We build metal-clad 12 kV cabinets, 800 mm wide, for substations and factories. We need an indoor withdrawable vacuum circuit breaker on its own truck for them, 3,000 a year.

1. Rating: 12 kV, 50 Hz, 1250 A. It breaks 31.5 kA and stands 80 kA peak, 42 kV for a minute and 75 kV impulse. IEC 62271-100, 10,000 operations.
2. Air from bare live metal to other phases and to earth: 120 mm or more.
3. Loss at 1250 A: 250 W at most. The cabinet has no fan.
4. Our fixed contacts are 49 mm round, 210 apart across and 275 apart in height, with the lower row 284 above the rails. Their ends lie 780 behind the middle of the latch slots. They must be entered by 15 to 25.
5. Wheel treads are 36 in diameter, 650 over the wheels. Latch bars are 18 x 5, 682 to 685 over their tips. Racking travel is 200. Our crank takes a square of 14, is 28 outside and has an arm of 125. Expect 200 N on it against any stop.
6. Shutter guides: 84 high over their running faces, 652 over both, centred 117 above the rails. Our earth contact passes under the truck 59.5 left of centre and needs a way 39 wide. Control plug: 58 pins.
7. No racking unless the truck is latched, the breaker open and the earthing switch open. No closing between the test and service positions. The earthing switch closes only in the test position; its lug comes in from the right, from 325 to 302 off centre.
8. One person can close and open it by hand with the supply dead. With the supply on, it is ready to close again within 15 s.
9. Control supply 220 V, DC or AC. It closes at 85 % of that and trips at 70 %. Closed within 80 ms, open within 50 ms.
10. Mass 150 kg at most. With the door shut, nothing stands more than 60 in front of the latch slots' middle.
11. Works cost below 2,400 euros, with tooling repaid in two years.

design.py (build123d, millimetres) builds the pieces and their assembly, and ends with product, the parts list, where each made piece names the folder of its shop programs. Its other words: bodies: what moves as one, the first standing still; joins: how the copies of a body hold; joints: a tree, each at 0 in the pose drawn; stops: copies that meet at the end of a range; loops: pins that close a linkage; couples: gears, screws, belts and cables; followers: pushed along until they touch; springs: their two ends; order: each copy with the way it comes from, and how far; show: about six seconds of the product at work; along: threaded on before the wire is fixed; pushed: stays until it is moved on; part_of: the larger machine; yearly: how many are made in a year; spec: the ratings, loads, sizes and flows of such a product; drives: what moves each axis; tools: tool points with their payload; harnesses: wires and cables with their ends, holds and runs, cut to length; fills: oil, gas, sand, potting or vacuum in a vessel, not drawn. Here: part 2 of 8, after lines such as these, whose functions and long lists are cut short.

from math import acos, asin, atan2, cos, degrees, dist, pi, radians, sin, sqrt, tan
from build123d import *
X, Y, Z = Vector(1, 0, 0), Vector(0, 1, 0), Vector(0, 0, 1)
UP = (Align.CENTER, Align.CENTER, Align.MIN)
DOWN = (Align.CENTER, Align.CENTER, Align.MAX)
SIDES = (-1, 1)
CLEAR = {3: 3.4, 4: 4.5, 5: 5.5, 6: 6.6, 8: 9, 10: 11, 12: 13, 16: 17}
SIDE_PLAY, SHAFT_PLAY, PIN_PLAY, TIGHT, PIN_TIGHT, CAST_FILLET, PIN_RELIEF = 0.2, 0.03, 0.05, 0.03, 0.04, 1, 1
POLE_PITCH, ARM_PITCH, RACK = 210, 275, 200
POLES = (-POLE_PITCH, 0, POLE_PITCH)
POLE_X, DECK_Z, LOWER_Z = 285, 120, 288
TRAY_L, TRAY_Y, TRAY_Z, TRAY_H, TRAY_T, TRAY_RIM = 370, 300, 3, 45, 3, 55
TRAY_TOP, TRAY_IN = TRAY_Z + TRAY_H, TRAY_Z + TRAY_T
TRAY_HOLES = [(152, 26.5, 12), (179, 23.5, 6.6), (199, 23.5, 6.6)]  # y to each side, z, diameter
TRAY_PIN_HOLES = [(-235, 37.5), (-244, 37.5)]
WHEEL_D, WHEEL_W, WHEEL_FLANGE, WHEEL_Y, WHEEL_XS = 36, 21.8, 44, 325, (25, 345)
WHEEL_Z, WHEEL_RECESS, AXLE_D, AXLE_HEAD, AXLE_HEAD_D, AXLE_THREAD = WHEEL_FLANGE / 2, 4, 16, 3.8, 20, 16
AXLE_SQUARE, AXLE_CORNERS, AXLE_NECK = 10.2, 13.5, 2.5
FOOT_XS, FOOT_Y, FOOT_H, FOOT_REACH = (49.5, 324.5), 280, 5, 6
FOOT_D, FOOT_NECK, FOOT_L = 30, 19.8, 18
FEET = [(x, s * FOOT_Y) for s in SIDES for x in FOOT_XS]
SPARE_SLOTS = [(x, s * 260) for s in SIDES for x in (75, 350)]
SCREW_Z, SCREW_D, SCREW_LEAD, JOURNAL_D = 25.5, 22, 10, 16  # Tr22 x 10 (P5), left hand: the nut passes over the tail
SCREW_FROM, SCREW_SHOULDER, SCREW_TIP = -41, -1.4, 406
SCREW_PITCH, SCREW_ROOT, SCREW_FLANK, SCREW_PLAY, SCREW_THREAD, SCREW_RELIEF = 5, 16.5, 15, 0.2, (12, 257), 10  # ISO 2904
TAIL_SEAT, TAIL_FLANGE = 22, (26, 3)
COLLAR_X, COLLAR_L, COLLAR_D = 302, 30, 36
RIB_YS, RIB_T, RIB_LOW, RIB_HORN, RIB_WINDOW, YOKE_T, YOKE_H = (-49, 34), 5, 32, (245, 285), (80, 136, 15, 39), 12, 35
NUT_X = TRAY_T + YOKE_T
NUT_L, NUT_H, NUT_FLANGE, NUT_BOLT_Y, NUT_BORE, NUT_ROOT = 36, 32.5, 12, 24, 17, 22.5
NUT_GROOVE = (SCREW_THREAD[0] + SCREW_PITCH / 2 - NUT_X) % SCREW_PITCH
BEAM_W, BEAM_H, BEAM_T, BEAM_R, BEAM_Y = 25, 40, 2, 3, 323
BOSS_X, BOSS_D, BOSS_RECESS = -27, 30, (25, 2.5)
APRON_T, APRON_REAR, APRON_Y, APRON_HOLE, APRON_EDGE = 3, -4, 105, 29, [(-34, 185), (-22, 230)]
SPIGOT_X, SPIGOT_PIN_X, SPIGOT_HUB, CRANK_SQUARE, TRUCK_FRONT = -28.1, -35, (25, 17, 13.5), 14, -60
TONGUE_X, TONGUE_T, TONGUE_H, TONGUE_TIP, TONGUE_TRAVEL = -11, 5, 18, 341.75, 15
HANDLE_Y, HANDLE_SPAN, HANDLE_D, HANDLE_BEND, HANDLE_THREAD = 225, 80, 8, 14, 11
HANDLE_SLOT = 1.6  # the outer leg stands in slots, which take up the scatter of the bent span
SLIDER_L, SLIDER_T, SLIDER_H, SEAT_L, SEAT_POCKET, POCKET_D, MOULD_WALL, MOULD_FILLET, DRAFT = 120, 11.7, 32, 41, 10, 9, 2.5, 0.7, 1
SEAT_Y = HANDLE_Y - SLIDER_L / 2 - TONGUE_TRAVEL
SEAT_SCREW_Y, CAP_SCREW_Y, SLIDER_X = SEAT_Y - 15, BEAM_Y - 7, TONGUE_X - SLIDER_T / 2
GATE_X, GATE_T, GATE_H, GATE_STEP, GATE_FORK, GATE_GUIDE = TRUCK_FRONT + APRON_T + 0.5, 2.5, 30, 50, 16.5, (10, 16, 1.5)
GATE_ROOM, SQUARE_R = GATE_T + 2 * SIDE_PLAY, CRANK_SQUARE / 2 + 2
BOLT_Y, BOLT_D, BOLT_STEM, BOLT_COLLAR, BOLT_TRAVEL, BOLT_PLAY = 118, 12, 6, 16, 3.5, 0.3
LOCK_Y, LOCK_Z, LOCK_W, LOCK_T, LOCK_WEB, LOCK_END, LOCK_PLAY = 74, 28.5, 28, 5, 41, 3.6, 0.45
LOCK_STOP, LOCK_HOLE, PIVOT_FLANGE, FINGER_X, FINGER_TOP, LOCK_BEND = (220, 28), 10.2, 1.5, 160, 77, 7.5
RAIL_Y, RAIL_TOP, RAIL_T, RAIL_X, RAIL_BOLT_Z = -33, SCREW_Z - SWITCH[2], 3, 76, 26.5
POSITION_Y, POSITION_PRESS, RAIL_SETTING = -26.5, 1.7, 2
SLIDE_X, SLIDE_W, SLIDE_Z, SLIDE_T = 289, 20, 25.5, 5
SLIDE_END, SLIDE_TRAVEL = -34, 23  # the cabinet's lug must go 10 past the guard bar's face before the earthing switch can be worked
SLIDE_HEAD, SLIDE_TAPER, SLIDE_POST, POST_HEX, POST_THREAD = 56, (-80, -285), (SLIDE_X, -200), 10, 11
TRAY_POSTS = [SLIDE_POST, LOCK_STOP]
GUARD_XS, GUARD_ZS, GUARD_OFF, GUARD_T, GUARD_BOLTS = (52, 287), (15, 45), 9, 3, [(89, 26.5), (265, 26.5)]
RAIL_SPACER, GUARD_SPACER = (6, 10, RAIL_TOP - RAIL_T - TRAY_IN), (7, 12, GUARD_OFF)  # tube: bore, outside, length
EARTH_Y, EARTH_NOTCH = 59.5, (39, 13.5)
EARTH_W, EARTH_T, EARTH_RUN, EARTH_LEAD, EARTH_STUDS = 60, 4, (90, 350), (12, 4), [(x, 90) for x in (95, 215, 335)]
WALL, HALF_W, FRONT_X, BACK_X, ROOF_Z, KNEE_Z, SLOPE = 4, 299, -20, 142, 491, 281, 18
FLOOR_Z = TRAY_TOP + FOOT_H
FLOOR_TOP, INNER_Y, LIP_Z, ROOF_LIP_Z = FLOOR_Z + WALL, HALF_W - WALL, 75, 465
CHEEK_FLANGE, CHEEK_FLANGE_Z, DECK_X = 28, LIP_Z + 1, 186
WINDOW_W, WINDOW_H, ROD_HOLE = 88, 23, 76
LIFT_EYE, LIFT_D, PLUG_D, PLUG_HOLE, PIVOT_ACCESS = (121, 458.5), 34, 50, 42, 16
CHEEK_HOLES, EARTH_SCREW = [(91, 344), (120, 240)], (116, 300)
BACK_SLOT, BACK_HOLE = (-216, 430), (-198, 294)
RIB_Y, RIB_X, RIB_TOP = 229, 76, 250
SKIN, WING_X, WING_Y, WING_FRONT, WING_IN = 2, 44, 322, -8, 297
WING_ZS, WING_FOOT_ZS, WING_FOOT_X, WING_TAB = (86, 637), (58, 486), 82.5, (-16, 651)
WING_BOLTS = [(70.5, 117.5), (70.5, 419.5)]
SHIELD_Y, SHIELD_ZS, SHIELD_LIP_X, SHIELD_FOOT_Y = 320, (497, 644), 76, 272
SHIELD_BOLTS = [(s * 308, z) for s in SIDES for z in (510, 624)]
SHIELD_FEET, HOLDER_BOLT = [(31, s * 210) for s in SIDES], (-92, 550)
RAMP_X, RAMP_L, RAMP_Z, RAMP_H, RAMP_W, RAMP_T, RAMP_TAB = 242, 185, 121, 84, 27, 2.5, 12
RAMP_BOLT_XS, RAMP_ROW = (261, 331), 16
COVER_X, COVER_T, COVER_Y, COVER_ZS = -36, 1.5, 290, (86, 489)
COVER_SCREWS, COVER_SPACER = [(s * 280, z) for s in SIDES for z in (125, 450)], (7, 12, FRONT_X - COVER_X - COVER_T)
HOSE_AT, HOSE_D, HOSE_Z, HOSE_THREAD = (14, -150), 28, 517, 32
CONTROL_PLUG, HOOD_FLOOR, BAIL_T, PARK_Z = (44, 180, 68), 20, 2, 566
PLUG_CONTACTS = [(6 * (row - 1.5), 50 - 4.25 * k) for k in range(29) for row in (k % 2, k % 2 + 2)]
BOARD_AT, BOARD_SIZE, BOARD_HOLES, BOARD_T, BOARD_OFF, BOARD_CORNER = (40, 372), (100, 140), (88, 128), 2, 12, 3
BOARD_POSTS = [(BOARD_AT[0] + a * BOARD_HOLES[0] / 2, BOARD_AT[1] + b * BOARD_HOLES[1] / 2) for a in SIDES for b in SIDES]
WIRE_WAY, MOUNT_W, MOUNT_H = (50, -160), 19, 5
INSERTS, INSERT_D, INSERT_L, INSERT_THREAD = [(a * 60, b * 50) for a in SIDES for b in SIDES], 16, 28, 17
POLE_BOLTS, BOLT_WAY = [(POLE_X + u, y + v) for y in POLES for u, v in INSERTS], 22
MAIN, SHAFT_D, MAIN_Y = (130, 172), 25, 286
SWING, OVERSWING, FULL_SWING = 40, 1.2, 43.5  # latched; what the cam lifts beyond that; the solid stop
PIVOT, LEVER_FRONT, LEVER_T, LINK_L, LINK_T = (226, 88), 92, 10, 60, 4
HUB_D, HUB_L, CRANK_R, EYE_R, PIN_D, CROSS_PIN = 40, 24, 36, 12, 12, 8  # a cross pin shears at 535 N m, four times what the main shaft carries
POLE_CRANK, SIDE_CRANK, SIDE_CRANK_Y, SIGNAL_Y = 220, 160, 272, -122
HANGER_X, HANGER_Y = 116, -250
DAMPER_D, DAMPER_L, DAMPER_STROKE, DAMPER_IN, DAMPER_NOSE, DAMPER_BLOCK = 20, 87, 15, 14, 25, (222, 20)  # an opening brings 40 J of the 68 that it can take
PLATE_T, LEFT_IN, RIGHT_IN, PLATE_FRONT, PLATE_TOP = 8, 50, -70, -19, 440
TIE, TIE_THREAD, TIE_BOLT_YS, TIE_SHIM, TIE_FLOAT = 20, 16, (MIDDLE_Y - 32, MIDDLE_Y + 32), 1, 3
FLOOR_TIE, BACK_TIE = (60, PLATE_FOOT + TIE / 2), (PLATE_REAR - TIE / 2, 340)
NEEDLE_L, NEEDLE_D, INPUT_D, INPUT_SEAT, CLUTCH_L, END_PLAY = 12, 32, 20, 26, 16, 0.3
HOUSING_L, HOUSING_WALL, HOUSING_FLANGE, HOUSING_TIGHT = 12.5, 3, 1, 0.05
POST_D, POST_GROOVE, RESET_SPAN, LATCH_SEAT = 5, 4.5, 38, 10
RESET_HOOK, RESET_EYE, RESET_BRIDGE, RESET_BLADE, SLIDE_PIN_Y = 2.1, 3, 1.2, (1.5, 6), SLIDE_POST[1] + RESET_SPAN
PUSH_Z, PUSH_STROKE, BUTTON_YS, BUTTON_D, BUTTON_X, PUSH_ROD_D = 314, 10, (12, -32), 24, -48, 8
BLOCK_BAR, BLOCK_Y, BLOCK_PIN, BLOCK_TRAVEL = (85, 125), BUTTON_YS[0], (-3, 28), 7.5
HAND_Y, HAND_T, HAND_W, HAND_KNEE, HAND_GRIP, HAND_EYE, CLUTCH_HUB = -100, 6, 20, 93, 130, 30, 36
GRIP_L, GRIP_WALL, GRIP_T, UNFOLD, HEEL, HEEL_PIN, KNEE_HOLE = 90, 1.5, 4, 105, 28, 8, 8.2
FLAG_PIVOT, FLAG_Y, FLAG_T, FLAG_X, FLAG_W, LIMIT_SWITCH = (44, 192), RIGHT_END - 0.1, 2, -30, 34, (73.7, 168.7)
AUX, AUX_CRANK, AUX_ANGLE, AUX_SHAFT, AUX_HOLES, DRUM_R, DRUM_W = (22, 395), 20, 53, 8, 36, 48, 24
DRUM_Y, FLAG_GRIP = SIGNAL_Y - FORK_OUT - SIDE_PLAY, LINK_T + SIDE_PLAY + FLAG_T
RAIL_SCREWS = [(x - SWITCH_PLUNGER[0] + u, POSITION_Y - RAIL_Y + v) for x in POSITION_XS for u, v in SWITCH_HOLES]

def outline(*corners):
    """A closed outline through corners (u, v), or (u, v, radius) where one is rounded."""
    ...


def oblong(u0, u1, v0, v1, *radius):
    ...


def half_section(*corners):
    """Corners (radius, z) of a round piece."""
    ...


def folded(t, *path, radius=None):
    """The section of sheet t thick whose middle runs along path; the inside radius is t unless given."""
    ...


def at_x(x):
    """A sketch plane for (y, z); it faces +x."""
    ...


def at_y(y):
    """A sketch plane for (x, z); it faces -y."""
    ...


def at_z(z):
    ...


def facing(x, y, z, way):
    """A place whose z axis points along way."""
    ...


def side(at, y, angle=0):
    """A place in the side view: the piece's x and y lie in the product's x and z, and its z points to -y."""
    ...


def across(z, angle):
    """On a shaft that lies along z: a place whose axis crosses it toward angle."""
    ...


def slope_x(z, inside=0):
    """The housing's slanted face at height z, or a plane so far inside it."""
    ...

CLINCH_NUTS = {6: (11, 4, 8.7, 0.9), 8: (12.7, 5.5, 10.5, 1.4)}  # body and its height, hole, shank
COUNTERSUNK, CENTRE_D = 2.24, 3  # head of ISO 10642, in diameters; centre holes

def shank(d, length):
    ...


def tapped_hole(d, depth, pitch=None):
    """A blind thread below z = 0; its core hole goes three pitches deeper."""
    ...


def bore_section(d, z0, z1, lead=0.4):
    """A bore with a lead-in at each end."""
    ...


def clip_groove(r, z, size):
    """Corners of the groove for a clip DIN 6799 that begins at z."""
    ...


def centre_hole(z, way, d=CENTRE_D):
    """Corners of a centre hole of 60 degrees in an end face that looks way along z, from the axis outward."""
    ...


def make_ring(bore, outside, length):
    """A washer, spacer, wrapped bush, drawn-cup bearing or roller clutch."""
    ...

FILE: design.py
# ================================================================ Racking truck


def make_tray():
    t, bend = TRAY_T, 2 * TRAY_T
    low, high, wide = TRAY_Z + t / 2, TRAY_TOP - t / 2, TRAY_Y - t / 2
    with BuildPart() as tray:
        extrude(at_x(bend) * folded(t, (TRAY_RIM - TRAY_Y, high), (-wide, high), (-wide, low), (wide, low), (wide, high), (TRAY_Y - TRAY_RIM, high)), TRAY_L - 2 * bend)
        extrude(Plane.XZ * folded(t, (t / 2, TRAY_TOP), (t / 2, low), (TRAY_L - t / 2, low), (TRAY_L - t / 2, TRAY_TOP)), TRAY_Y - bend, both=True)
        with Locations(*[(TRAY_L / 2, s * wide, SCREW_Z) for s in SIDES]):
            Box(TRAY_L - bend - 0.6, t, TRAY_H - 2 * bend)  # the walls run on into the corners
        with Locations((t / 2, 0, SCREW_Z), (TRAY_L - t / 2, 0, SCREW_Z)):
            Box(t, 2 * TRAY_Y, TRAY_H - 2 * bend)
        with BuildSketch(at_x(TRAY_L)):  # rear wall
            with Locations((0, SCREW_Z)):
                Circle(TAIL_SEAT / 2)
            for y, z, d in TRAY_HOLES:
                with Locations((-y, z), (y, z)):
                    Circle(d / 2)
            with Locations(*TRAY_PIN_HOLES):
                Circle(2.25)
            with Locations((RAIL_Y, RAIL_BOLT_Z)):
                Circle(CLEAR[6] / 2)
            with Locations((LOCK_Y, LOCK_Z)):
                Circle(LOCK_HOLE / 2)
        extrude(amount=-t, mode=Mode.SUBTRACT)
        with BuildSketch(at_x(0)):  # front wall
            with Locations((0, SCREW_Z)):
                Circle(SCREW_D / 2 + 1)
            with Locations(*[(s * NUT_BOLT_Y, SCREW_Z) for s in SIDES]):
                Circle(CLEAR[6] / 2)
            with Locations((LOCK_Y, LOCK_Z)):
                Circle(LOCK_HOLE / 2)
        extrude(amount=t, mode=Mode.SUBTRACT)
        with BuildSketch(Plane.XZ):  # for the axles' square necks
            with Locations(*[(x, WHEEL_Z) for x in WHEEL_XS]):
                RectangleRounded(AXLE_SQUARE + SIDE_PLAY, AXLE_SQUARE + SIDE_PLAY, 1)
        extrude(amount=TRAY_Y, both=True, mode=Mode.SUBTRACT)
        with BuildSketch(at_y(t - TRAY_Y)):  # right wall
            with Locations(*GUARD_BOLTS):
                Circle(CLEAR[6] / 2)
            with Locations((SLIDE_X, SLIDE_Z + SLIDE_T / 2)):
                Rectangle(SLIDE_W + 0.4, SLIDE_T + 0.4)
        extrude(amount=t, mode=Mode.SUBTRACT)
        with BuildSketch(at_z(TRAY_TOP)):  # slots 13 x 18 for the breaker
            with Locations(*FEET, *SPARE_SLOTS):
                SlotOverall(18, 13, rotation=90)
        extrude(amount=-t, mode=Mode.SUBTRACT)
        with BuildSketch(at_z(TRAY_Z)):  # floor
            with Locations(*[(x, s * (FOOT_Y - FOOT_REACH)) for s in SIDES for x in FOOT_XS]):
                Circle(13)
            with Locations((RAIL_X, RAIL_Y)):
                Circle(2.5)
            with Locations(*EARTH_STUDS):
                Circle(4)
            add(oblong(EARTH_RUN[0], TRAY_L, *[EARTH_Y + s * EARTH_NOTCH[0] / 2 for s in SIDES], 4))  # the way of the cabinet's earth contact, open to the rear
            with Locations((165, -160), (165, 170)):
                RectangleRounded(150, 100, 10)
        extrude(amount=t, mode=Mode.SUBTRACT)
        with Locations(*[facing(*at, TRAY_Z, -Z) for at in TRAY_POSTS]):
            CounterSinkHole(CLEAR[4] / 2, COUNTERSUNK * 2, TRAY_T, 90)
        with Locations((TRAY_L, EARTH_Y, 0)):
            Box(30, *EARTH_NOTCH, align=UP, mode=Mode.SUBTRACT)
    return tray.part


def make_wheel():
    """Its outer face lies on z = 0; the flange runs inside the cabinet's rail."""
    tread, flange = WHEEL_D / 2, WHEEL_FLANGE / 2
    with BuildPart() as wheel:
        revolve(half_section((0, -WHEEL_RECESS), (12, -WHEEL_RECESS), (12, 0), (tread - 3, 0), (tread, -3), (tread, 5.5 - WHEEL_W, 1.2), (flange, 4 - WHEEL_W, 1.5),
                             (flange, -WHEEL_W, 1), (0, -WHEEL_W)), Axis.Z)
        revolve(bore_section(AXLE_D + 2, -WHEEL_W, -WHEEL_RECESS), Axis.Z, mode=Mode.SUBTRACT)
    return wheel.part


def make_axle():
    """Its shoulder lies on z = 0. Below it a square neck keeps it from turning in the tray while the nut M10 is tightened or undone."""
    long = WHEEL_Y - TRAY_Y
    with BuildPart() as axle:
        revolve(half_section((0, 0), (AXLE_D / 2 - 0.02, 0), (AXLE_D / 2 - 0.02, long - AXLE_HEAD), (AXLE_HEAD_D / 2, long - AXLE_HEAD), (AXLE_HEAD_D / 2, long, 1), (0, long)), Axis.Z)
        with BuildSketch():
            Circle(AXLE_CORNERS / 2)
            Rectangle(AXLE_SQUARE, AXLE_SQUARE, mode=Mode.INTERSECT)
        extrude(amount=-AXLE_NECK)
        revolve(shank(10, AXLE_THREAD), Axis.Z)
    return axle.part


def make_beam():
    """Tube 40 x 25 x 2, its rear face on x = 0."""
    with BuildPart() as beam:
        extrude(Plane.XZ * oblong(-BEAM_W, 0, -BEAM_H / 2, BEAM_H / 2, BEAM_R), BEAM_Y, both=True)
        extrude(Plane.XZ * oblong(BEAM_T - BEAM_W, -BEAM_T, BEAM_T - BEAM_H / 2, BEAM_H / 2 - BEAM_T, BEAM_R - BEAM_T), BEAM_Y, both=True, mode=Mode.SUBTRACT)
        with Locations(facing(0, 0, 0, X)):
            Hole(BOSS_D / 2)
        legs = [HANDLE_Y + k * HANDLE_SPAN / 2 for k in SIDES]
        with BuildSketch(at_x(-BEAM_W)):
            with Locations(*[(s * (y - TONGUE_TRAVEL / 2), 0) for s in SIDES for y in legs]):
                SlotOverall(TONGUE_TRAVEL + HANDLE_D, HANDLE_D + 0.3)
            with Locations(*[(s * y, 0) for s in SIDES for y in (SEAT_SCREW_Y, CAP_SCREW_Y)]):
                Circle(CLEAR[5] / 2)
            with GridLocations(2 * BOLT_Y, 0, 2, 1):
                Circle((BOLT_STEM + BOLT_PLAY) / 2)
        extrude(amount=BEAM_T, mode=Mode.SUBTRACT)
        with BuildSketch(at_x(0)):  # room for the locking bolts and for screw heads
            with Locations(*[(s * y, 0) for s in SIDES for y in (*legs, NUT_BOLT_Y, BOLT_Y)]):
                Circle((BOLT_D + BOLT_PLAY) / 2)
            with Locations((LOCK_Y, LOCK_Z - SCREW_Z)):
                Circle(10)
        extrude(amount=-BEAM_T, mode=Mode.SUBTRACT)
    return beam.part


def make_beam_cap(screw_hole=5):
    """It plugs the beam's end and guides the tongue."""
    inset, deep = BEAM_T + 0.1, 2 * (BEAM_Y - CAP_SCREW_Y)
    with BuildPart() as cap:
        extrude(oblong(-BEAM_W, 0, -BEAM_H / 2, BEAM_H / 2, BEAM_R), BEAM_T)
        extrude(oblong(inset - BEAM_W, -inset, inset - BEAM_H / 2, BEAM_H / 2 - inset, 1.5), -deep, taper=DRAFT)
        slot = oblong(TONGUE_X - 0.2, TONGUE_X + TONGUE_T + 0.2, -TONGUE_H / 2 - 2.2, TONGUE_H / 2 + 2.2, 2.5)
        extrude(slot, BEAM_T, mode=Mode.SUBTRACT)
        extrude(slot, -deep, taper=-DRAFT, mode=Mode.SUBTRACT)
        for s in SIDES:  # cored beside the screw's boss
            extrude(at_z(-deep) * oblong(inset + MOULD_WALL - BEAM_W, TONGUE_X - MOULD_WALL, s * 4.5, s * (BEAM_H / 2 - inset - MOULD_WALL), 1.5), deep - 0.5, taper=DRAFT, mode=Mode.SUBTRACT)
        extrude(at_z(BEAM_T) * oblong(inset + MOULD_WALL - BEAM_W, TONGUE_X - MOULD_WALL, -MOULD_WALL, MOULD_WALL, 1.5), -2 * BEAM_T, taper=2 * DRAFT, mode=Mode.SUBTRACT)
        fillet([edge for floor in (0.5, BEAM_T) for edge in cap.edges().filter_by(Plane.XY).filter_by_position(Axis.Z, -floor - 0.1, 0.1 - floor)], MOULD_FILLET)
        with Locations(facing(-BEAM_W, 0, -deep / 2, -X)):
            Hole(screw_hole / 2)
    return cap.part


def make_beam_boss(bore=JOURNAL_D + 2):
    """It is welded into both walls of the beam; the rear bush's flange and the screw's shoulder lie in its recess."""
    recess, deep = BOSS_RECESS
    with BuildPart() as boss:
        Cylinder(BOSS_D / 2 - 0.05, -BOSS_X, align=UP)
        chamfer(boss.edges().filter_by(GeomType.CIRCLE), 0.5)
        with Locations((0, 0, -BOSS_X)):
            Hole(recess / 2, deep)
        revolve(bore_section(bore, 0, -BOSS_X - deep, (JOURNAL_D + 3 - bore) / 2), Axis.Z, mode=Mode.SUBTRACT)
    return boss.part


def thread_gap(r, play=0):
    """Half the width of the gap between two of the lead screw's threads, at radius r."""
    return (SCREW_PITCH / 2 + play) / 2 + (r - SCREW_D / 2 + SCREW_PITCH / 4) * tan(radians(SCREW_FLANK))


def thread_turn(*flank):
    """One left-hand turn of a groove that begins on +x at z = 0; flank: its corners (radius, half width)."""
    with BuildPart() as turn:
        with BuildLine() as way:
            Helix(SCREW_LEAD, SCREW_LEAD, SCREW_D / 2, lefthand=True)
        sweep(half_section(*flank, *[(r, -half) for r, half in flank[::-1]]), way.line, is_frenet=True)
    return turn.part


def make_apron():
    """A channel welded over the beam, which it braces against the 7.2 kN of a stalled crank. The cabinet's door closes against its web, and the crank goes through its hole."""
    t, top = APRON_T, (BEAM_H + APRON_T) / 2
    half = [(TRUCK_FRONT, APRON_Y), (TRUCK_FRONT + 4 * t, APRON_Y), *APRON_EDGE, (0, APRON_EDGE[-1][1])]
    with BuildPart() as apron:
        extrude(Plane.XZ * folded(t, (APRON_REAR, top), (TRUCK_FRONT + t / 2, top), (TRUCK_FRONT + t / 2, -top), (APRON_REAR, -top)), BEAM_Y, both=True)
        extrude(outline(*half, *[(x, -y) for x, y in half[::-1]]), BEAM_H, both=True, mode=Mode.INTERSECT)
        with Locations(facing(TRUCK_FRONT, 0, 0, X)):
            Hole(APRON_HOLE / 2)  # crank socket 28
        with Locations((SPIGOT_PIN_X, 0)):
            Hole(4)  # the spigot's pin is driven through here
    return apron.part


def make_lead_screw(threaded=True):
    """Along z, which is the product's x. The thread is chamfered below its root at both ends, and the screw goes tail first into its nut."""
    r, crest, root, (start, end) = JOURNAL_D / 2 - 0.02, SCREW_D / 2, SCREW_ROOT / 2, SCREW_THREAD
    neck = root - 0.25
    with BuildPart() as screw:
        revolve(Rot(0, 0, 45) * half_section((0, start), (neck, start), (crest, start + crest - neck), (crest, end + r - crest), (r, end), (0, end)), Axis.Z)
        if threaded:
            with Locations(*[(0, 0, z) for z in range(start - SCREW_LEAD, end + SCREW_PITCH, SCREW_PITCH)]):
                add(thread_turn(*[(radius, thread_gap(radius, SCREW_PLAY)) for radius in (root, crest + 0.5)]), mode=Mode.SUBTRACT)
        revolve(half_section(*centre_hole(SCREW_FROM, -1), (r - 1, SCREW_FROM), (r, SCREW_FROM + 1), (r, SCREW_SHOULDER), (crest, SCREW_SHOULDER), (crest, start - SCREW_RELIEF),
                             (neck, start - SCREW_RELIEF), (neck, start), (0, start)), Axis.Z)
        revolve(half_section((0, end), (r, end), (r, SCREW_TIP - 12), (2, SCREW_TIP), *centre_hole(SCREW_TIP, 1, 2)[::-1]), Axis.Z)
        with Locations(across(SPIGOT_PIN_X, 90), across(COLLAR_X + COLLAR_L / 2, 90)):
            Hole(2.5)
    return screw.part


def make_crank_spigot(squared=True):
    """The racking crank's square 14; its collar takes the screw's pull."""
    (d, collar, deep), long, r, bore = SPIGOT_HUB, SPIGOT_X - TRUCK_FRONT, SQUARE_R, JOURNAL_D / 2
    with BuildPart() as spigot:
        revolve(half_section((0, deep), (bore, deep), (bore, 0.4), (bore + 0.4, 0), (d / 2 - 0.5, 0), (d / 2, 0.5), (d / 2, collar - 0.5), (d / 2 - 0.5, collar), (r, collar), (r, long - 2),
                             (r - 2, long), (0, long)), Axis.Z)
        if squared:
            with BuildSketch(at_z(collar)):
                Circle(d / 2)
                Rectangle(CRANK_SQUARE, CRANK_SQUARE, mode=Mode.SUBTRACT)
            extrude(amount=long, mode=Mode.SUBTRACT)
            with Locations(across(SPIGOT_X - SPIGOT_PIN_X, 90)):
                Hole(2.5)
    return spigot.part


def make_stop_collar():
    """It travels with the screw: it meets the limit plate, lock plate and earthing slide, and works the position switches."""
    r = COLLAR_D / 2
    with BuildPart() as collar:
        revolve(half_section((0, 0), (r - 2.5, 0), (r, 4), (r, COLLAR_L - 4), (r - 2.5, COLLAR_L), (0, COLLAR_L)), Axis.Z)
        revolve(bore_section(JOURNAL_D, 0, COLLAR_L), Axis.Z, mode=Mode.SUBTRACT)
        with Locations(across(COLLAR_L / 2, 90)):
            Hole(2.5)
    return collar.part


def make_tail_bush():
    """Its flange lies on the tray's rear wall at z = 0; it takes up the lead screw's tip as the truck is withdrawn."""
    (flange, high), seat, bore = TAIL_FLANGE, TAIL_SEAT / 2 - 0.1, JOURNAL_D / 2 + 0.25
    with BuildPart() as bush:
        revolve(half_section((bore + 1.5, -2 * TRAY_T), (seat, -2 * TRAY_T), (seat, 0), (flange / 2, 0), (flange / 2, high - 0.5), (flange / 2 - 0.5, high), (bore, high), (bore, -TRAY_T)), Axis.Z)
    return bush.part


def make_nut_blank(bore=NUT_BORE, stock=0):
    with BuildPart() as blank:
        with BuildSketch(at_z(-stock)):
            RectangleRounded(2 * NUT_BOLT_Y + 16, NUT_H, 4)
        extrude(amount=NUT_FLANGE + stock)
        Cylinder(NUT_H / 2 - 1.25, NUT_L, align=UP)
        fillet(blank.edges().filter_by(GeomType.CIRCLE).filter_by_position(Axis.Z, NUT_FLANGE, NUT_FLANGE).sort_by(SortBy.RADIUS)[-1], 1)
        Hole(bore / 2)
        with Locations(Pos(0, 0, NUT_L), *[] if stock else [Rot(180, 0, 0)]):
            CounterSinkHole(bore / 2, NUT_ROOT / 2 + 0.25, NUT_FLANGE, 90)
    return blank.part


def make_racking_nut():
    with BuildPart() as nut:
        add(make_nut_blank())
        with Locations(*[(0, 0, NUT_GROOVE + k * SCREW_PITCH) for k in range(-3, NUT_L // SCREW_PITCH + 1)]):
            add(thread_turn(*[(r, SCREW_PITCH / 2 - thread_gap(r)) for r in (NUT_BORE / 2 - 0.5, NUT_ROOT / 2)]), mode=Mode.SUBTRACT)
        with GridLocations(2 * NUT_BOLT_Y, 0, 2, 1):
            Hole(3)
    return nut.part


def make_limit_plate():
    """A channel round the lead screw: in the service position it carries the crank's thrust from the stop collar straight to the nut."""
    t, leg, high = TRAY_T, (SCREW_D + TRAY_T) / 2 + 1, RIB_LOW - TRAY_IN
    with BuildPart() as plate:
        extrude(Plane.YZ * folded(t, (-leg, high), (-leg, t / 2), (leg, t / 2), (leg, high)), COLLAR_X - RACK - NUT_X - NUT_L - SIDE_PLAY)
    return plate.part


def rib_outline(*top):
    """A rib from wall to wall, clear of the tray's bends; top: its upper corners from the rear to the front."""
    front, rear, clear = TRAY_T, TRAY_L - TRAY_T, TRAY_T
    return outline((front, TRAY_TOP - clear), (front, TRAY_IN + clear), (front + clear, TRAY_IN), (rear - clear, TRAY_IN), (rear, TRAY_IN + clear), (rear, top[0][1]), *top)


def make_slide_rib():
    """Its step backs the earthing slide against the crank's full thrust; the service switches' terminals pass through its window."""
    rear, ledge = SLIDE_X + SLIDE_W / 2, SLIDE_Z - END_PLAY
    step = rear - SLIDE_HEAD - END_PLAY
    with BuildPart() as rib:
        with BuildSketch():
            add(rib_outline((rear + 6, RIB_WINDOW[2], 5), (rear, ledge, 2), (step, ledge), (step, RIB_WINDOW[3], 2), (step - 30, TRAY_TOP - TRAY_T, 10)))
            add(oblong(*RIB_WINDOW, 5), mode=Mode.SUBTRACT)
        extrude(amount=RIB_T)
    return rib.part


def make_lock_rib():
    """Its horn stands in the lock plate's wing and backs it against the crank's full thrust, in and out."""
    front, rear = RIB_HORN
    with BuildPart() as rib:
        extrude(rib_outline((rear, RIB_LOW, 1), (rear, TRAY_TOP, 2), (front, TRAY_TOP, 2), (front, RIB_LOW, 1), (NUT_X + 50, RIB_LOW, 10), (NUT_X + 15, TRAY_TOP - TRAY_T, 10)), RIB_T)
    return rib.part


def make_nut_yoke():
    """Flat bar 35 x 12 from rib to rib, with the lead screw at the origin; the nut is screwed to it."""
    low = TRAY_IN + TRAY_T - SCREW_Z
    with BuildPart() as yoke:
        extrude(oblong(*RIB_YS, low, low + YOKE_H), YOKE_T)
        Hole(SCREW_D / 2 + 0.5)
        with GridLocations(2 * NUT_BOLT_Y, 0, 2, 1):
            Hole(CLEAR[6] / 2)
    return yoke.part


def make_tongue():
    """Flat bar 18 x 5 along x, with the handle's middle at the origin; its forked tail passes the locking bolt's neck, but not its collar."""
    tip, tail, half, fork = TONGUE_TIP - HANDLE_Y, BOLT_Y + BOLT_D / 2 + 0.5 - HANDLE_Y, TONGUE_H / 2, BOLT_STEM / 2 + 0.5
    with BuildPart() as tongue:
        extrude(outline((tail, -half, 1), (tip, -half, 3), (tip, half, 3), (tail, half, 1)), TONGUE_T)
        extrude(oblong(tail - BOLT_D, BOLT_Y + TONGUE_TRAVEL + fork - HANDLE_Y, -fork, fork, fork), TONGUE_T, mode=Mode.SUBTRACT)
        with GridLocations(HANDLE_SPAN, 0, 2, 1):
            Hole(CLEAR[5] / 2)
    return tongue.part


def make_locking_bolt():
    """The tray presses its nose, on z = 0, in the test position. Anywhere else it springs out, and its collar keeps the tongue in the cabinet."""
    r, stem, neck, clip = BOLT_D / 2, BOLT_STEM / 2, (-TONGUE_X - TONGUE_T - 0.5, 0.5 - TONGUE_X), BEAM_W + BOLT_TRAVEL
    with BuildPart() as bolt:
        revolve(half_section((0, 0), (r, 0, 1), (r, neck[0]), (stem, neck[0]), (stem, neck[1]), (r, neck[1]), (r, BOLT_COLLAR), (stem, BOLT_COLLAR), *clip_groove(stem, clip, 4),
                             (stem, clip + 2), (stem - 0.5, clip + 2.5), (0, clip + 2.5)), Axis.Z)
    return bolt.part


def spring_pocket(x, way, out=0):
    """The drafted pocket for a tongue's spring, in a face at x that looks way."""
    mouth, floor, slope = x + way * out, x - way * SEAT_POCKET, tan(radians(DRAFT))
    return outline((mouth, 0), (mouth, POCKET_D / 2 + out * slope), (floor, POCKET_D / 2 - SEAT_POCKET * slope, 0.3), (floor, 0))


def make_ribbed_block(x0, x1, bays, *middle):
    """A moulded block with a web on z = 0: a row of pockets along each side, and those given by their ends along the middle."""
    step, spine = (x1 - x0 - MOULD_WALL) / bays, POCKET_D / 2 + 1.5
    pockets = [(x0 + MOULD_WALL + k * step, x0 + (k + 1) * step, s * spine, s * (SLIDER_H / 2 - MOULD_WALL)) for k in range(bays) for s in SIDES]
    with BuildPart() as block:
        extrude(oblong(x0, x1, -SLIDER_H / 2, SLIDER_H / 2, 2), SLIDER_T / 2, taper=DRAFT)
        for pocket in (*pockets, *[(*ends, MOULD_WALL - spine, spine - MOULD_WALL) for ends in middle]):
            extrude(at_z(SLIDER_T / 2) * oblong(*pocket, 0.9), (MOULD_WALL - SLIDER_T) / 2, taper=DRAFT, mode=Mode.SUBTRACT)
        fillet(block.edges().filter_by_position(Axis.Z, MOULD_WALL / 2 - 0.1, MOULD_WALL / 2 + 0.1), MOULD_FILLET)
        mirror(about=Plane.XY)
    return block.part


def handle_holes(d):
    """A round hole for a handle's inner leg, and a slot for its outer one."""
    with BuildSketch() as holes:
        with Locations((-HANDLE_SPAN / 2, 0)):
            Circle(d / 2)
        with Locations((HANDLE_SPAN / 2, 0)):
            SlotCenterToCenter(HANDLE_SLOT, d)
    return holes.sketch


def make_tongue_slider():
    boss, leg, end = HANDLE_D / 2 + 2, HANDLE_SPAN / 2, SLIDER_L / 2
    slotted = boss + HANDLE_SLOT / 2
    with BuildPart() as slider:
        add(make_ribbed_block(-end, end, 3, (SEAT_POCKET + 2 - end, -leg - boss), (boss - leg, -MOULD_WALL / 2), (MOULD_WALL / 2, leg - slotted), (leg + slotted, end - MOULD_WALL)))
        extrude(handle_holes(HANDLE_D + 0.2), SLIDER_T, both=True, mode=Mode.SUBTRACT)
        revolve(spring_pocket(-end, -1), Axis.X, mode=Mode.SUBTRACT)
    return slider.part


def make_spring_seat(screw_hole=5):
    """Its face toward the slider lies on x = 0; it also guides the locking bolt."""
    guide, lean = BOLT_D / 2 + 2, SLIDER_T / 2 * tan(radians(DRAFT))
    with BuildPart() as seat:
        add(make_ribbed_block(-SEAT_L, 0, 1, (BOLT_Y - SEAT_Y + guide + 0.3, SEAT_SCREW_Y - SEAT_Y - 4.8)))
        with Locations(*[facing(BOLT_Y - SEAT_Y, 0, 0, s * Z) for s in SIDES]):
            Cone(guide + lean, guide, SLIDER_T / 2, align=UP)
        revolve(spring_pocket(0, 1), Axis.X, mode=Mode.SUBTRACT)
        with Locations((SEAT_SCREW_Y - SEAT_Y, 0)):
            Hole(screw_hole / 2)
        with Locations((BOLT_Y - SEAT_Y, 0)):
            Hole((BOLT_D + BOLT_PLAY) / 2)
    return seat.part


def make_handle():
    reach, half = TRUCK_FRONT + HANDLE_D / 2 - TONGUE_X, HANDLE_SPAN / 2
    with BuildPart() as handle:
        with BuildLine():
            FilletPolyline((-half, 0, 0), (-half, 0, reach), (half, 0, reach), (half, 0, 0), radius=HANDLE_BEND)
        with BuildSketch():
            with Locations((-half, 0)):
                Circle(HANDLE_D / 2)
        sweep()
        with GridLocations(HANDLE_SPAN, 0, 2, 1):
            add(tapped_hole(5, HANDLE_THREAD), mode=Mode.SUBTRACT)
    return handle.part


def make_crank_gate():
    """It slides on the beam's front with a handle. Unless the tongue is right out, its fork shuts the crank's way and holds the screw's square."""
    t, tip, root, half = GATE_T, TONGUE_TRAVEL + 0.5, TONGUE_TRAVEL + SQUARE_R + 0.5, GATE_FORK / 2
    front, slot = GATE_X + BEAM_W + SIDE_PLAY + t / 2, GATE_GUIDE[0] / 2 + SIDE_PLAY
    with BuildPart() as gate:
        extrude(Plane.XZ * folded(t, (HANDLE_Y + HANDLE_SPAN / 2 + 10, -t / 2), (GATE_STEP, -t / 2), (GATE_STEP, front), (tip, front)), GATE_H / 2, both=True)
        with BuildSketch():
            add(outline((tip - 1, -half - 1.5), (tip + 2, -half), (root, -half, 1), (root, half, 1), (tip + 2, half), (tip - 1, half + 1.5)))
            add(oblong(BOLT_Y - slot, SEAT_SCREW_Y + TONGUE_TRAVEL + slot, -slot, slot, slot))
            add(Pos(HANDLE_Y, 0) * handle_holes(HANDLE_D + 0.3))
        extrude(amount=TRUCK_FRONT, mode=Mode.SUBTRACT)
    return gate.part


def make_gate_guide():
    neck, head, high = GATE_GUIDE
    with BuildPart() as guide:
        Cylinder(neck / 2, GATE_ROOM, align=UP)
        with Locations((0, 0, GATE_ROOM)):
            Cylinder(head / 2, high, align=UP)
        Hole(CLEAR[5] / 2)
    return guide.part


def make_lock_plate():
    """It turns about the x axis. Pressed down, its wing stands in the stop collar's way."""
    t, web = LOCK_T, LOCK_WEB - LOCK_Z
    front, rear = LOCK_END + t / 2, TRAY_L - LOCK_END - t / 2
    with BuildPart() as plate:
        extrude(Plane.XZ * folded(t, (front, -10), (front, web + t / 2), (rear, web + t / 2), (rear, -10), radius=LOCK_BEND), LOCK_W / 2, both=True)
        extrude(at_z(web) * oblong(COLLAR_X + COLLAR_L - RACK + 2, COLLAR_X - 2, SCREW_D / 2 + 1.5 - LOCK_Y, 0, 2), t)
        with Locations(facing(0, 0, 0, X)):
            Hole(3, TRAY_L)
        with BuildSketch(at_z(web)):
            with Locations((LOCK_STOP[0], LOCK_STOP[1] - LOCK_Y + 0.7)):
                SlotOverall(10, 7, rotation=90)
            add(oblong(RIB_HORN[0] - 0.4, RIB_HORN[1] + 0.4, RIB_YS[1] - 1 - LOCK_Y, RIB_YS[1] + RIB_T + 3.5 - LOCK_Y, 1))
        extrude(amount=t, mode=Mode.SUBTRACT)
    return plate.part


def make_lock_finger():
    """It reaches up through the frame's floor, under the middle pole lever; its toe lies under the blocking rod."""
    t, high, toe = LOCK_T, FINGER_TOP - LOCK_WEB - LOCK_T, BLOCK_BAR[0] - FINGER_X
    with BuildPart() as finger:
        extrude(Plane.YZ * folded(t, (48, t / 2), (22, t / 2), (22, high - t / 2), (-4, high - t / 2), radius=LOCK_BEND), 9, both=True)
        extrude(outline((0, 48), (toe - 8, 48, 6), (toe - 8, BLOCK_Y - 2.5, 2), (toe + 8, BLOCK_Y - 2.5, 2), (toe + 8, 33, 3), (0, 33)), t)
    return finger.part


def make_lock_pivot():
    with BuildPart() as pivot:
        Cylinder(9, PIVOT_FLANGE, align=UP)
        Cylinder(5, LOCK_END + LOCK_PLAY, align=DOWN)
        Hole(3.1)
    return pivot.part


def make_lock_stop():
    high = LOCK_WEB + LOCK_T - TRAY_IN
    with BuildPart() as stop:
        Cylinder(3, high, align=UP)
        with BuildSketch(at_z(high)):
            RegularPolygon(POST_HEX / 2, 6, major_radius=False)
        extrude(amount=3)
        add(tapped_hole(4, POST_THREAD), rotation=(180, 0, 0), mode=Mode.SUBTRACT)
    return stop.part


def make_switch_rail():
    """Its slots set how far the stop collar presses the position switches."""
    t, rear = RAIL_T, TRAY_L - TRAY_T - RAIL_T / 2
    with BuildPart() as rail:
        extrude(Plane.XZ * folded(t, (RAIL_X - 8, -t / 2), (rear, -t / 2), (rear, 20)), 14.5, both=True)
        for place, d, turn in ((facing(rear, 0, RAIL_BOLT_Z - RAIL_TOP, X), 6, 0), (Pos(RAIL_X, 0), 5, 90)):
            with BuildSketch(place):
                SlotCenterToCenter(RAIL_SETTING, CLEAR[d], rotation=turn)
            extrude(amount=t, both=True, mode=Mode.SUBTRACT)
        with Locations(*RAIL_SCREWS):
            Hole(1.5)
    return rail.part


def make_earthing_slide():
    """A closed earthing switch pushes it in, in front of the stop collar; a spring draws it back."""
    half = SLIDE_W / 2
    with BuildPart() as slide:
        extrude(outline((-half, -WHEEL_Y, 1), (half, -WHEEL_Y, 1), (half, SLIDE_END, 0.5), (half - SLIDE_HEAD, SLIDE_END, 10), (half - SLIDE_HEAD, SLIDE_TAPER[0], 10), (-half, SLIDE_TAPER[1], 10)), SLIDE_T)
        with BuildSketch():
            with Locations((0, SLIDE_POST[1] - SLIDE_TRAVEL / 2)):
                SlotOverall(SLIDE_TRAVEL + 6, 7, rotation=90)
            with Locations((0, SLIDE_PIN_Y)):
                Circle(POST_D / 2)
        extrude(amount=SLIDE_T, mode=Mode.SUBTRACT)
    return slide.part


def make_shoulder_post(high, grip, play=0):
    """A hexagon post with a neck of 6, which ends in the groove of a clip."""
    top, r = high + grip + SIDE_PLAY, (6 - play) / 2
    with BuildPart() as post:
        with BuildSketch():
            RegularPolygon(POST_HEX / 2, 6, major_radius=False)
        extrude(amount=high)
        revolve(half_section((0, 0), (r, 0), *clip_groove(r, top, 4), (r, top + 2), (r - 0.5, top + 2.5), (0, top + 2.5)), Axis.Z)
    return post.part


def make_slide_post():
    """Above its clip it has a groove for a spring's hook."""
    groove = SLIDE_Z - TRAY_IN + SLIDE_T + POST_GROOVE
    with BuildPart() as post:
        add(make_shoulder_post(SLIDE_Z - TRAY_IN, SLIDE_T))
        revolve(half_section((0, groove - 2), (POST_D / 2, groove - 2), *grooved_tip(POST_D / 2, groove)), Axis.Z)
        add(tapped_hole(4, POST_THREAD), rotation=(180, 0, 0), mode=Mode.SUBTRACT)
    return post.part


def make_rail_spacer():
    return make_ring(*RAIL_SPACER)


def make_guard_spacer():
    return make_ring(*GUARD_SPACER)


def make_guard_bar():
    """The earthing switch's lug can finish its stroke only through the notch, in the test position, and then it bars the truck's way in."""
    with BuildPart() as bar:
        extrude(oblong(*GUARD_XS, *GUARD_ZS, 1), GUARD_T)
        with Locations(*GUARD_BOLTS):
            Hole(CLEAR[6] / 2)
        with Locations((SLIDE_X, SLIDE_Z + SLIDE_T / 2)):
            Box(SLIDE_W + 1, SLIDE_T + 1, GUARD_T, align=UP, mode=Mode.SUBTRACT)
    return bar.part


def make_earth_bar():
    """It covers the slot in the tray's floor, with its studs beside the slot; the upturned end leads the cabinet's contact under it."""
    (start, end), (lead, rise), m = EARTH_RUN, EARTH_LEAD, EARTH_T / 2
    with BuildPart() as bar:
        extrude(at_y(EARTH_Y - EARTH_NOTCH[0] / 2) * folded(EARTH_T, (start - 10, m), (end, m), (end + lead, m + rise)), -EARTH_W)
        with Locations(*EARTH_STUDS):
            Hole(CLEAR[8] / 2)
    return bar.part


# ================================================================ Frame, shields and cover


def make_floor():
    front, rear, low = FRONT_X + WALL / 2, TRAY_L - WALL / 2, WALL / 2
    with BuildPart() as floor:
        extrude(Plane.XZ * folded(WALL, (front, LIP_Z - FLOOR_Z), (front, low), (rear, low), (rear, LIP_Z - FLOOR_Z)), HALF_W, both=True)
        with BuildSketch():
            with Locations(*FEET):
                Circle(10)
            with Locations(*POLE_BOLTS):
                Circle(BOLT_WAY / 2)
            with Locations(*[(POLE_X + 6, y) for y in POLES]):
                RectangleRounded(66, 90, 10)
            with Locations((BLOCK_BAR[0], BLOCK_Y)):
                Circle(PUSH_ROD_D / 2 + 0.25)
            with Locations((FINGER_X, 5)):
                RectangleRounded(26, 50, 4)
            with Locations(*[(FLOOR_TIE[0], y) for y in TIE_BOLT_YS]):
                SlotCenterToCenter(TIE_FLOAT, CLEAR[10])
            with Locations(WIRE_WAY):
                RectangleRounded(40, 70, 10)  # the way for the truck's wires
        extrude(amount=WALL, mode=Mode.SUBTRACT)
    return floor.part


def make_foot():
    """A weld nut M12 whose flange stands on the truck."""
    with BuildPart() as foot:
        Cylinder(FOOT_D / 2, FOOT_H, align=UP)
        Cylinder(FOOT_NECK / 2, FOOT_L, align=UP)
        Hole(6)
    return foot.part


def make_cheek_blank():
    """The right cheek with what both have; its outer face lies on y = 0."""
    flat, lip = FRONT_X + 2 * WALL, TRAY_L - WALL
    with BuildPart() as cheek:
        extrude(at_y(WALL) * outline((flat + 2, FLOOR_TOP, 3), (lip, FLOOR_TOP, WALL), (lip, LIP_Z), (TRAY_L, LIP_Z), (TRAY_L, DECK_Z, 2 * WALL), (slope_x(DECK_Z), DECK_Z, WALL),
                                     (BACK_X, KNEE_Z, WALL), (BACK_X, ROOF_Z, 2 * WALL), (flat, ROOF_Z), (flat, CHEEK_FLANGE_Z), (flat + 5, CHEEK_FLANGE_Z, 2),
                                     (flat + 5, CHEEK_FLANGE_Z - 5, 2), (flat + 2, CHEEK_FLANGE_Z - 5)), WALL)
        extrude(at_z(CHEEK_FLANGE_Z) * folded(WALL, (0, WALL / 2), (FRONT_X + WALL / 2, WALL / 2), (FRONT_X + WALL / 2, CHEEK_FLANGE)), ROOF_Z - CHEEK_FLANGE_Z)
        with BuildSketch(at_y(WALL)):
            for at, d in ((LIFT_EYE, LIFT_D), (MAIN, PLUG_HOLE), (PIVOT, PIVOT_ACCESS), *[((x, RAMP_Z - RAMP_ROW), CLINCH_NUTS[8][2]) for x in RAMP_BOLT_XS],
                          *[(at, CLINCH_NUTS[6][2]) for at in WING_BOLTS]):
                with Locations(at):
                    Circle(d / 2)
        extrude(amount=WALL, mode=Mode.SUBTRACT)
        with Locations(*[facing(FRONT_X, y + HALF_W, z, -X) for y, z in COVER_SCREWS[:2]]):
            Hole(CLINCH_NUTS[6][2] / 2, WALL)
    return cheek.part

def make_right_cheek():
    with BuildPart() as cheek:
        add(make_cheek_blank())
        with Locations(*[side(at, 0) for at in (*CHEEK_HOLES, EARTH_SCREW)]):
            Hole(CLEAR[5] / 2, WALL)
    return cheek.part


def make_left_cheek():
    with BuildPart() as cheek:
        mirror(make_cheek_blank(), Plane.XZ)
        with Locations(*[side(at, 0) for at in BOARD_POSTS]):
            Hole(2, WALL)
    return cheek.part


def make_back_wall():
    """Front lip, roof, back and slope in one sheet."""
    m = WALL / 2
    foot = DECK_Z + m * sin(radians(SLOPE))
    with BuildPart() as wall:
        extrude(Plane.XZ * folded(WALL, (FRONT_X + m, ROOF_LIP_Z), (FRONT_X + m, ROOF_Z - m), (BACK_X - m, ROOF_Z - m), (BACK_X - m, KNEE_Z - m * tan(radians(SLOPE / 2))),
                                  (slope_x(foot, m), foot)), INNER_Y, both=True)
        with Locations(*[(FRONT_X, s * HALF_W, ROOF_Z) for s in SIDES]):
            Box(4 * WALL + 1, 2 * CHEEK_FLANGE + 1, 60, mode=Mode.SUBTRACT)  # room for the cheeks' flanges
        with BuildSketch(at_x(BACK_X)):
            with Locations(BACK_SLOT):
                SlotOverall(17, 10, rotation=90)
            with Locations(BACK_HOLE):
                Circle(2.25)
            with Locations(*[(y, BACK_TIE[1]) for y in TIE_BOLT_YS]):
                SlotCenterToCenter(TIE_FLOAT, CLEAR[10], rotation=90)  # under the washers
        extrude(amount=-WALL, mode=Mode.SUBTRACT)
        with BuildSketch(at_z(ROOF_Z)):
            with Locations((HANGER_X, HANGER_Y)):
                Circle(CLEAR[6] / 2)
            with Locations(*SHIELD_FEET):
                Circle(CLINCH_NUTS[6][2] / 2)
            with Locations(HOSE_AT):
                Circle(HOSE_THREAD / 2 + 0.2)
        extrude(amount=-WALL, mode=Mode.SUBTRACT)
    return wall.part


def make_deck():
    """Its top lies on z = 0, the middle pole's axis at the origin."""
    rear, drop = TRAY_L - POLE_X, LIP_Z - DECK_Z
    with BuildPart() as deck:
        extrude(Plane.XZ * folded(WALL, (DECK_X - POLE_X, -WALL / 2), (rear - WALL / 2, -WALL / 2), (rear - WALL / 2, drop)), INNER_Y, both=True)
        with Locations(*[(0, y) for y in POLES]):
            Hole(ROD_HOLE / 2)
            with Locations(*INSERTS):
                Hole(CLEAR[10] / 2)
            with Locations((rear, 0, drop)):
                Box(2 * WALL, WINDOW_W, WINDOW_H, align=UP, mode=Mode.SUBTRACT)
    return deck.part


def make_bearing_rib(seat=NEEDLE_D + 2 * HOUSING_WALL):
    """It carries the main shaft; the ends of its slot are the shaft's stops."""
    with BuildPart() as rib:
        extrude(outline((RIB_X, FLOOR_TOP), (DECK_X - 1, FLOOR_TOP), (DECK_X - 1, DECK_Z + 5), (slope_x(DECK_Z + 20, WALL), DECK_Z + 20), (slope_x(RIB_TOP, WALL), RIB_TOP),
                        (RIB_X, RIB_TOP, 6)), PLATE_T / 2, both=True)
        with BuildSketch():
            with Locations(MAIN):
                Circle(seat / 2)
            with Locations((MAIN[0], 104)):
                RectangleRounded(70, 56, 12)
        extrude(amount=PLATE_T, both=True, mode=Mode.SUBTRACT)
        with BuildSketch():
            with BuildLine(mode=Mode.PRIVATE):
                shy = degrees(0.5 / CRANK_R)
                way = CenterArc(MAIN, CRANK_R, SIDE_CRANK + shy, FULL_SWING - 2 * shy)
            SlotArc(way, PIN_D + 1)
        extrude(amount=PLATE_T, both=True, mode=Mode.SUBTRACT)
    return rib.part


def make_pivot_lug():
    with BuildPart() as lug:
        extrude(oblong(-22, 22, FLOOR_TOP - PIVOT[1], DECK_Z - WALL - PIVOT[1]), LINK_T)
        Hole(PIN_D / 2)
    return lug.part


def make_damper_block():
    with BuildPart() as block:
        extrude(oblong(-16, 16, RIB_Y + PLATE_T / 2 - SIDE_CRANK_Y, 16), DAMPER_BLOCK[1])
        Hole(DAMPER_D / 2)
    return block.part


def make_right_wing():
    """It closes the gap to the cabinet's wall; the rear face of its web lies on x = 0."""
    m, bend = SKIN / 2, 2 * SKIN
    (low, high), (foot_low, foot_high), foot = WING_ZS, WING_FOOT_ZS, WING_FOOT_X - WING_X
    outer, inner, top = bend - WING_Y, -HALF_W - bend, high + bend
    with BuildPart() as wing:
        extrude(at_x(-SKIN) * outline((outer, low), (outer + 3, low), (outer + 3, foot_low + 8), (inner - 3, foot_low), (inner, foot_low), (inner, SHIELD_ZS[0]),
                                      (-WING_IN, SHIELD_ZS[0]), (-WING_IN, high), (outer, high)), SKIN)
        extrude(at_z(low) * folded(SKIN, (WING_FRONT - WING_X, m - WING_Y), (-m, m - WING_Y), (-m, outer + 1)), high - low)
        extrude(at_z(foot_low) * folded(SKIN, (-m, inner - 1), (-m, -HALF_W - m), (foot, -HALF_W - m)), foot_high - foot_low)
        chamfer(wing.edges().filter_by(Axis.Y).group_by(Axis.X)[-1], 17)
        extrude(at_y(-WING_IN) * folded(SKIN, (-m, high - 1), (-m, top), (WING_TAB[0] - WING_X + m, top), (WING_TAB[0] - WING_X + m, WING_TAB[1])), -WING_IN - outer)
        fillet(wing.edges().filter_by(Axis.X).group_by(Axis.Z)[-1], 6)
        with Locations(*[facing(0, y, z, X) for y, z in SHIELD_BOLTS[:2]], *[facing(x - WING_X, -HALF_W, z, Y) for x, z in WING_BOLTS]):
            Hole(CLEAR[6] / 2, SKIN)
    return wing.part


def make_left_wing():
    with BuildPart() as wing:
        mirror(make_right_wing(), Plane.XZ)
    return wing.part


def make_top_shield():
    """Its front face lies on x = 0."""
    m = SKIN / 2
    with BuildPart() as shield:
        extrude(Plane.XZ * folded(SKIN, (m, SHIELD_ZS[0]), (m, SHIELD_ZS[1] - m), (SHIELD_LIP_X - WING_X, SHIELD_ZS[1] - m)), SHIELD_Y, both=True)
        chamfer(shield.edges().filter_by(Axis.Z).group_by(Axis.X)[-1], 6)
        extrude(Plane.XZ * folded(SKIN, (-22, ROOF_Z + m), (m, ROOF_Z + m), (m, SHIELD_ZS[0])), SHIELD_FOOT_Y, both=True)
        with Locations(*[facing(0, y, z, X) for y, z in (*SHIELD_BOLTS, HOLDER_BOLT)], *[Pos(x - WING_X, y, ROOF_Z) for x, y in SHIELD_FEET]):
            Hole(CLEAR[6] / 2, SKIN)
        with Locations((HOSE_AT[0] - WING_X, HOSE_AT[1], ROOF_Z)):
            Hole(24, SKIN)
    return shield.part


def make_shutter_ramp():
    """A channel whose flanges drive the cabinet's shutter rollers; its back lies on z = 0."""
    t, edge = RAMP_T, (RAMP_H - RAMP_T) / 2
    with BuildPart() as ramp:
        extrude(Plane.YZ * folded(t, (-edge, RAMP_W), (-edge, t / 2), (edge, t / 2), (edge, RAMP_W)), RAMP_L)
        for s in SIDES:
            extrude(at_z(2 * t) * folded(t, (RAMP_L - 1, s * edge), (RAMP_L + 4, s * edge), (RAMP_L + 4, s * (RAMP_H / 2 + RAMP_TAB))), RAMP_W - 2 * t)
        with Locations(*[(x - RAMP_X, s * RAMP_ROW) for x in RAMP_BOLT_XS for s in SIDES]):
            Hole(CLEAR[8] / 2)
    return ramp.part


def make_hole_plug():
    r = PLUG_HOLE / 2
    with BuildPart() as plug:
        revolve(half_section((0, -2), (r - 2, -2, 1), (r - 1.5, 2, 1), (PLUG_D / 2, 2, 1.5), (PLUG_D / 2, 0), (r, 0), (r, -WALL), (r + 0.5, -WALL), (r - 0.5, -WALL - 4),
                             (r - 1.5, -WALL - 4), (r - 1.5, -3.2), (0, -3.2)), Axis.Z)
    return plug.part


def make_front_cover():
    """A shallow pan; its face lies on x = 0."""
    t, deep, (low, high) = COVER_T, FRONT_X - COVER_X, COVER_ZS
    m, bend = t / 2, 2 * t
    with BuildPart() as cover:
        extrude(Plane.XZ * folded(t, (deep, low + m), (m, low + m), (m, high - m), (deep, high - m)), COVER_Y - bend, both=True)
        extrude(at_z(low + bend) * folded(t, (deep, m - COVER_Y), (m, m - COVER_Y), (m, COVER_Y - m), (deep, COVER_Y - m)), high - low - 2 * bend)
        with BuildSketch(at_x(0)):
            with Locations(*COVER_SCREWS):
                Circle(CLEAR[6] / 2)
            with Locations(*[(y, PUSH_Z) for y in BUTTON_YS]):
                Circle(BUTTON_D / 2 + 1)
            with Locations((HAND_Y - (HAND_T + GRIP_T) / 2, 262)):
                SlotOverall(150, HAND_T + GRIP_T + 2, rotation=90)  # hand lever
            with Locations((FLAG_Y + FLAG_W / 2, FLAG_PIVOT[1] + 8)):
                RectangleRounded(24, 11, 2)  # charged or discharged
            with Locations((DRUM_Y + DRUM_W / 2, AUX[1])):
                RectangleRounded(18, 22, 2)  # open or closed
            with Locations((RIGHT_IN + 22, AUX[1])):
                RectangleRounded(32, 11, 2)  # counter
        extrude(amount=t, mode=Mode.SUBTRACT)
    return cover.part


def make_cover_spacer():
    return make_ring(*COVER_SPACER)


def make_plug_holder():
    """The control plug is parked on it; its bolt is at the origin."""
    m, shelf, front = SKIN / 2, PARK_Z - HOLDER_BOLT[1] - SKIN / 2, -CONTROL_PLUG[0] - 3.5 * SKIN
    with BuildPart() as holder:
        extrude(Plane.XZ * folded(SKIN, (-m, -10), (-m, shelf), (front, shelf), (front, shelf + 25)), 30, both=True)
        with Locations(facing(0, 0, 0, X)):
            Hole(CLEAR[6] / 2, SKIN)
    return holder.part


def make_control_plug():
    """58 contacts in a hood with a locking bail; the hose leaves toward +y."""
    wide, end, high = CONTROL_PLUG[0] / 2 - BAIL_T, CONTROL_PLUG[1] / 2, CONTROL_PLUG[2]
    back, pivot = BAIL_T - end, (-10, 28)
    with BuildPart() as plug:
        extrude(Plane.YZ * outline((back, 0, 3), (end - 20, 0, 3), (end - 20, 24), (end, 24, 3), (end, high, 3), (back, high, 10)), wide, both=True)
        with Locations(facing(0, end, high - 22, Y)):
            Cylinder(HOSE_D / 2 + 4, 14, align=UP)
            Hole(HOSE_D / 2 - 1, 14)
        # The bail reaches round the hood's back
        with BuildSketch(Plane.YZ):
            add(outline((-end, 34), (pivot[0], 14), (pivot[0], 44), (-end, 54)))
            with Locations(pivot):
                Circle(21)
                Circle(5, mode=Mode.SUBTRACT)
                Circle(4)
        extrude(amount=wide + BAIL_T, both=True)
        # Room for the wires, and the contact insert in its skirt
        room = outline((back + 3, HOOD_FLOOR), (end - 30, HOOD_FLOOR), (end - 22, 27), (end - 3, 27), (end - 3, high - 3), (back + 3, high - 3, 7))
        extrude(Plane.YZ * room, wide - 3, both=True, mode=Mode.SUBTRACT)
        extrude(oblong(2 - wide, wide - 2, back + 3, end - 23, 2), 16, mode=Mode.SUBTRACT)
        extrude(at_z(16) * oblong(6 - wide, wide - 6, back + 10, end - 30, 2), -12)
        with Locations(*PLUG_CONTACTS):
            Hole(1.25, 14)
    return plug.part


def make_hose_elbow():
    high = HOSE_Z - ROOF_Z
    with BuildPart() as elbow:
        Cylinder(HOSE_THREAD / 2, 12, align=DOWN)
        Cylinder(20, 4, align=UP)
        with BuildLine() as way:
            FilletPolyline((0, 0, 0), (0, 0, high), (0, 44, high), radius=20)
        with BuildSketch():
            Circle(HOSE_D / 2 + 4)
        sweep(path=way.line)
        with BuildSketch():
            Circle(HOSE_D / 2 - 1)
        sweep(path=way.line, mode=Mode.SUBTRACT)
        Cylinder(HOSE_D / 2 - 1, 12, align=DOWN, mode=Mode.SUBTRACT)
    return elbow.part


def make_control_board():
    with BuildPart() as board:
        with BuildSketch():
            RectangleRounded(*BOARD_SIZE, BOARD_CORNER)
        extrude(amount=BOARD_T)
        with GridLocations(*BOARD_HOLES, 2, 2):
            Hole(2.15)
    return board.part


def make_board_standoff():
    with BuildPart() as standoff:
        with BuildSketch():
            RegularPolygon(3.5, 6, major_radius=False)
        extrude(amount=BOARD_OFF)
        revolve(shank(4, WALL), Axis.Z)
        with Locations((0, 0, BOARD_OFF)):
            Hole(2, 7.5)
    return standoff.part
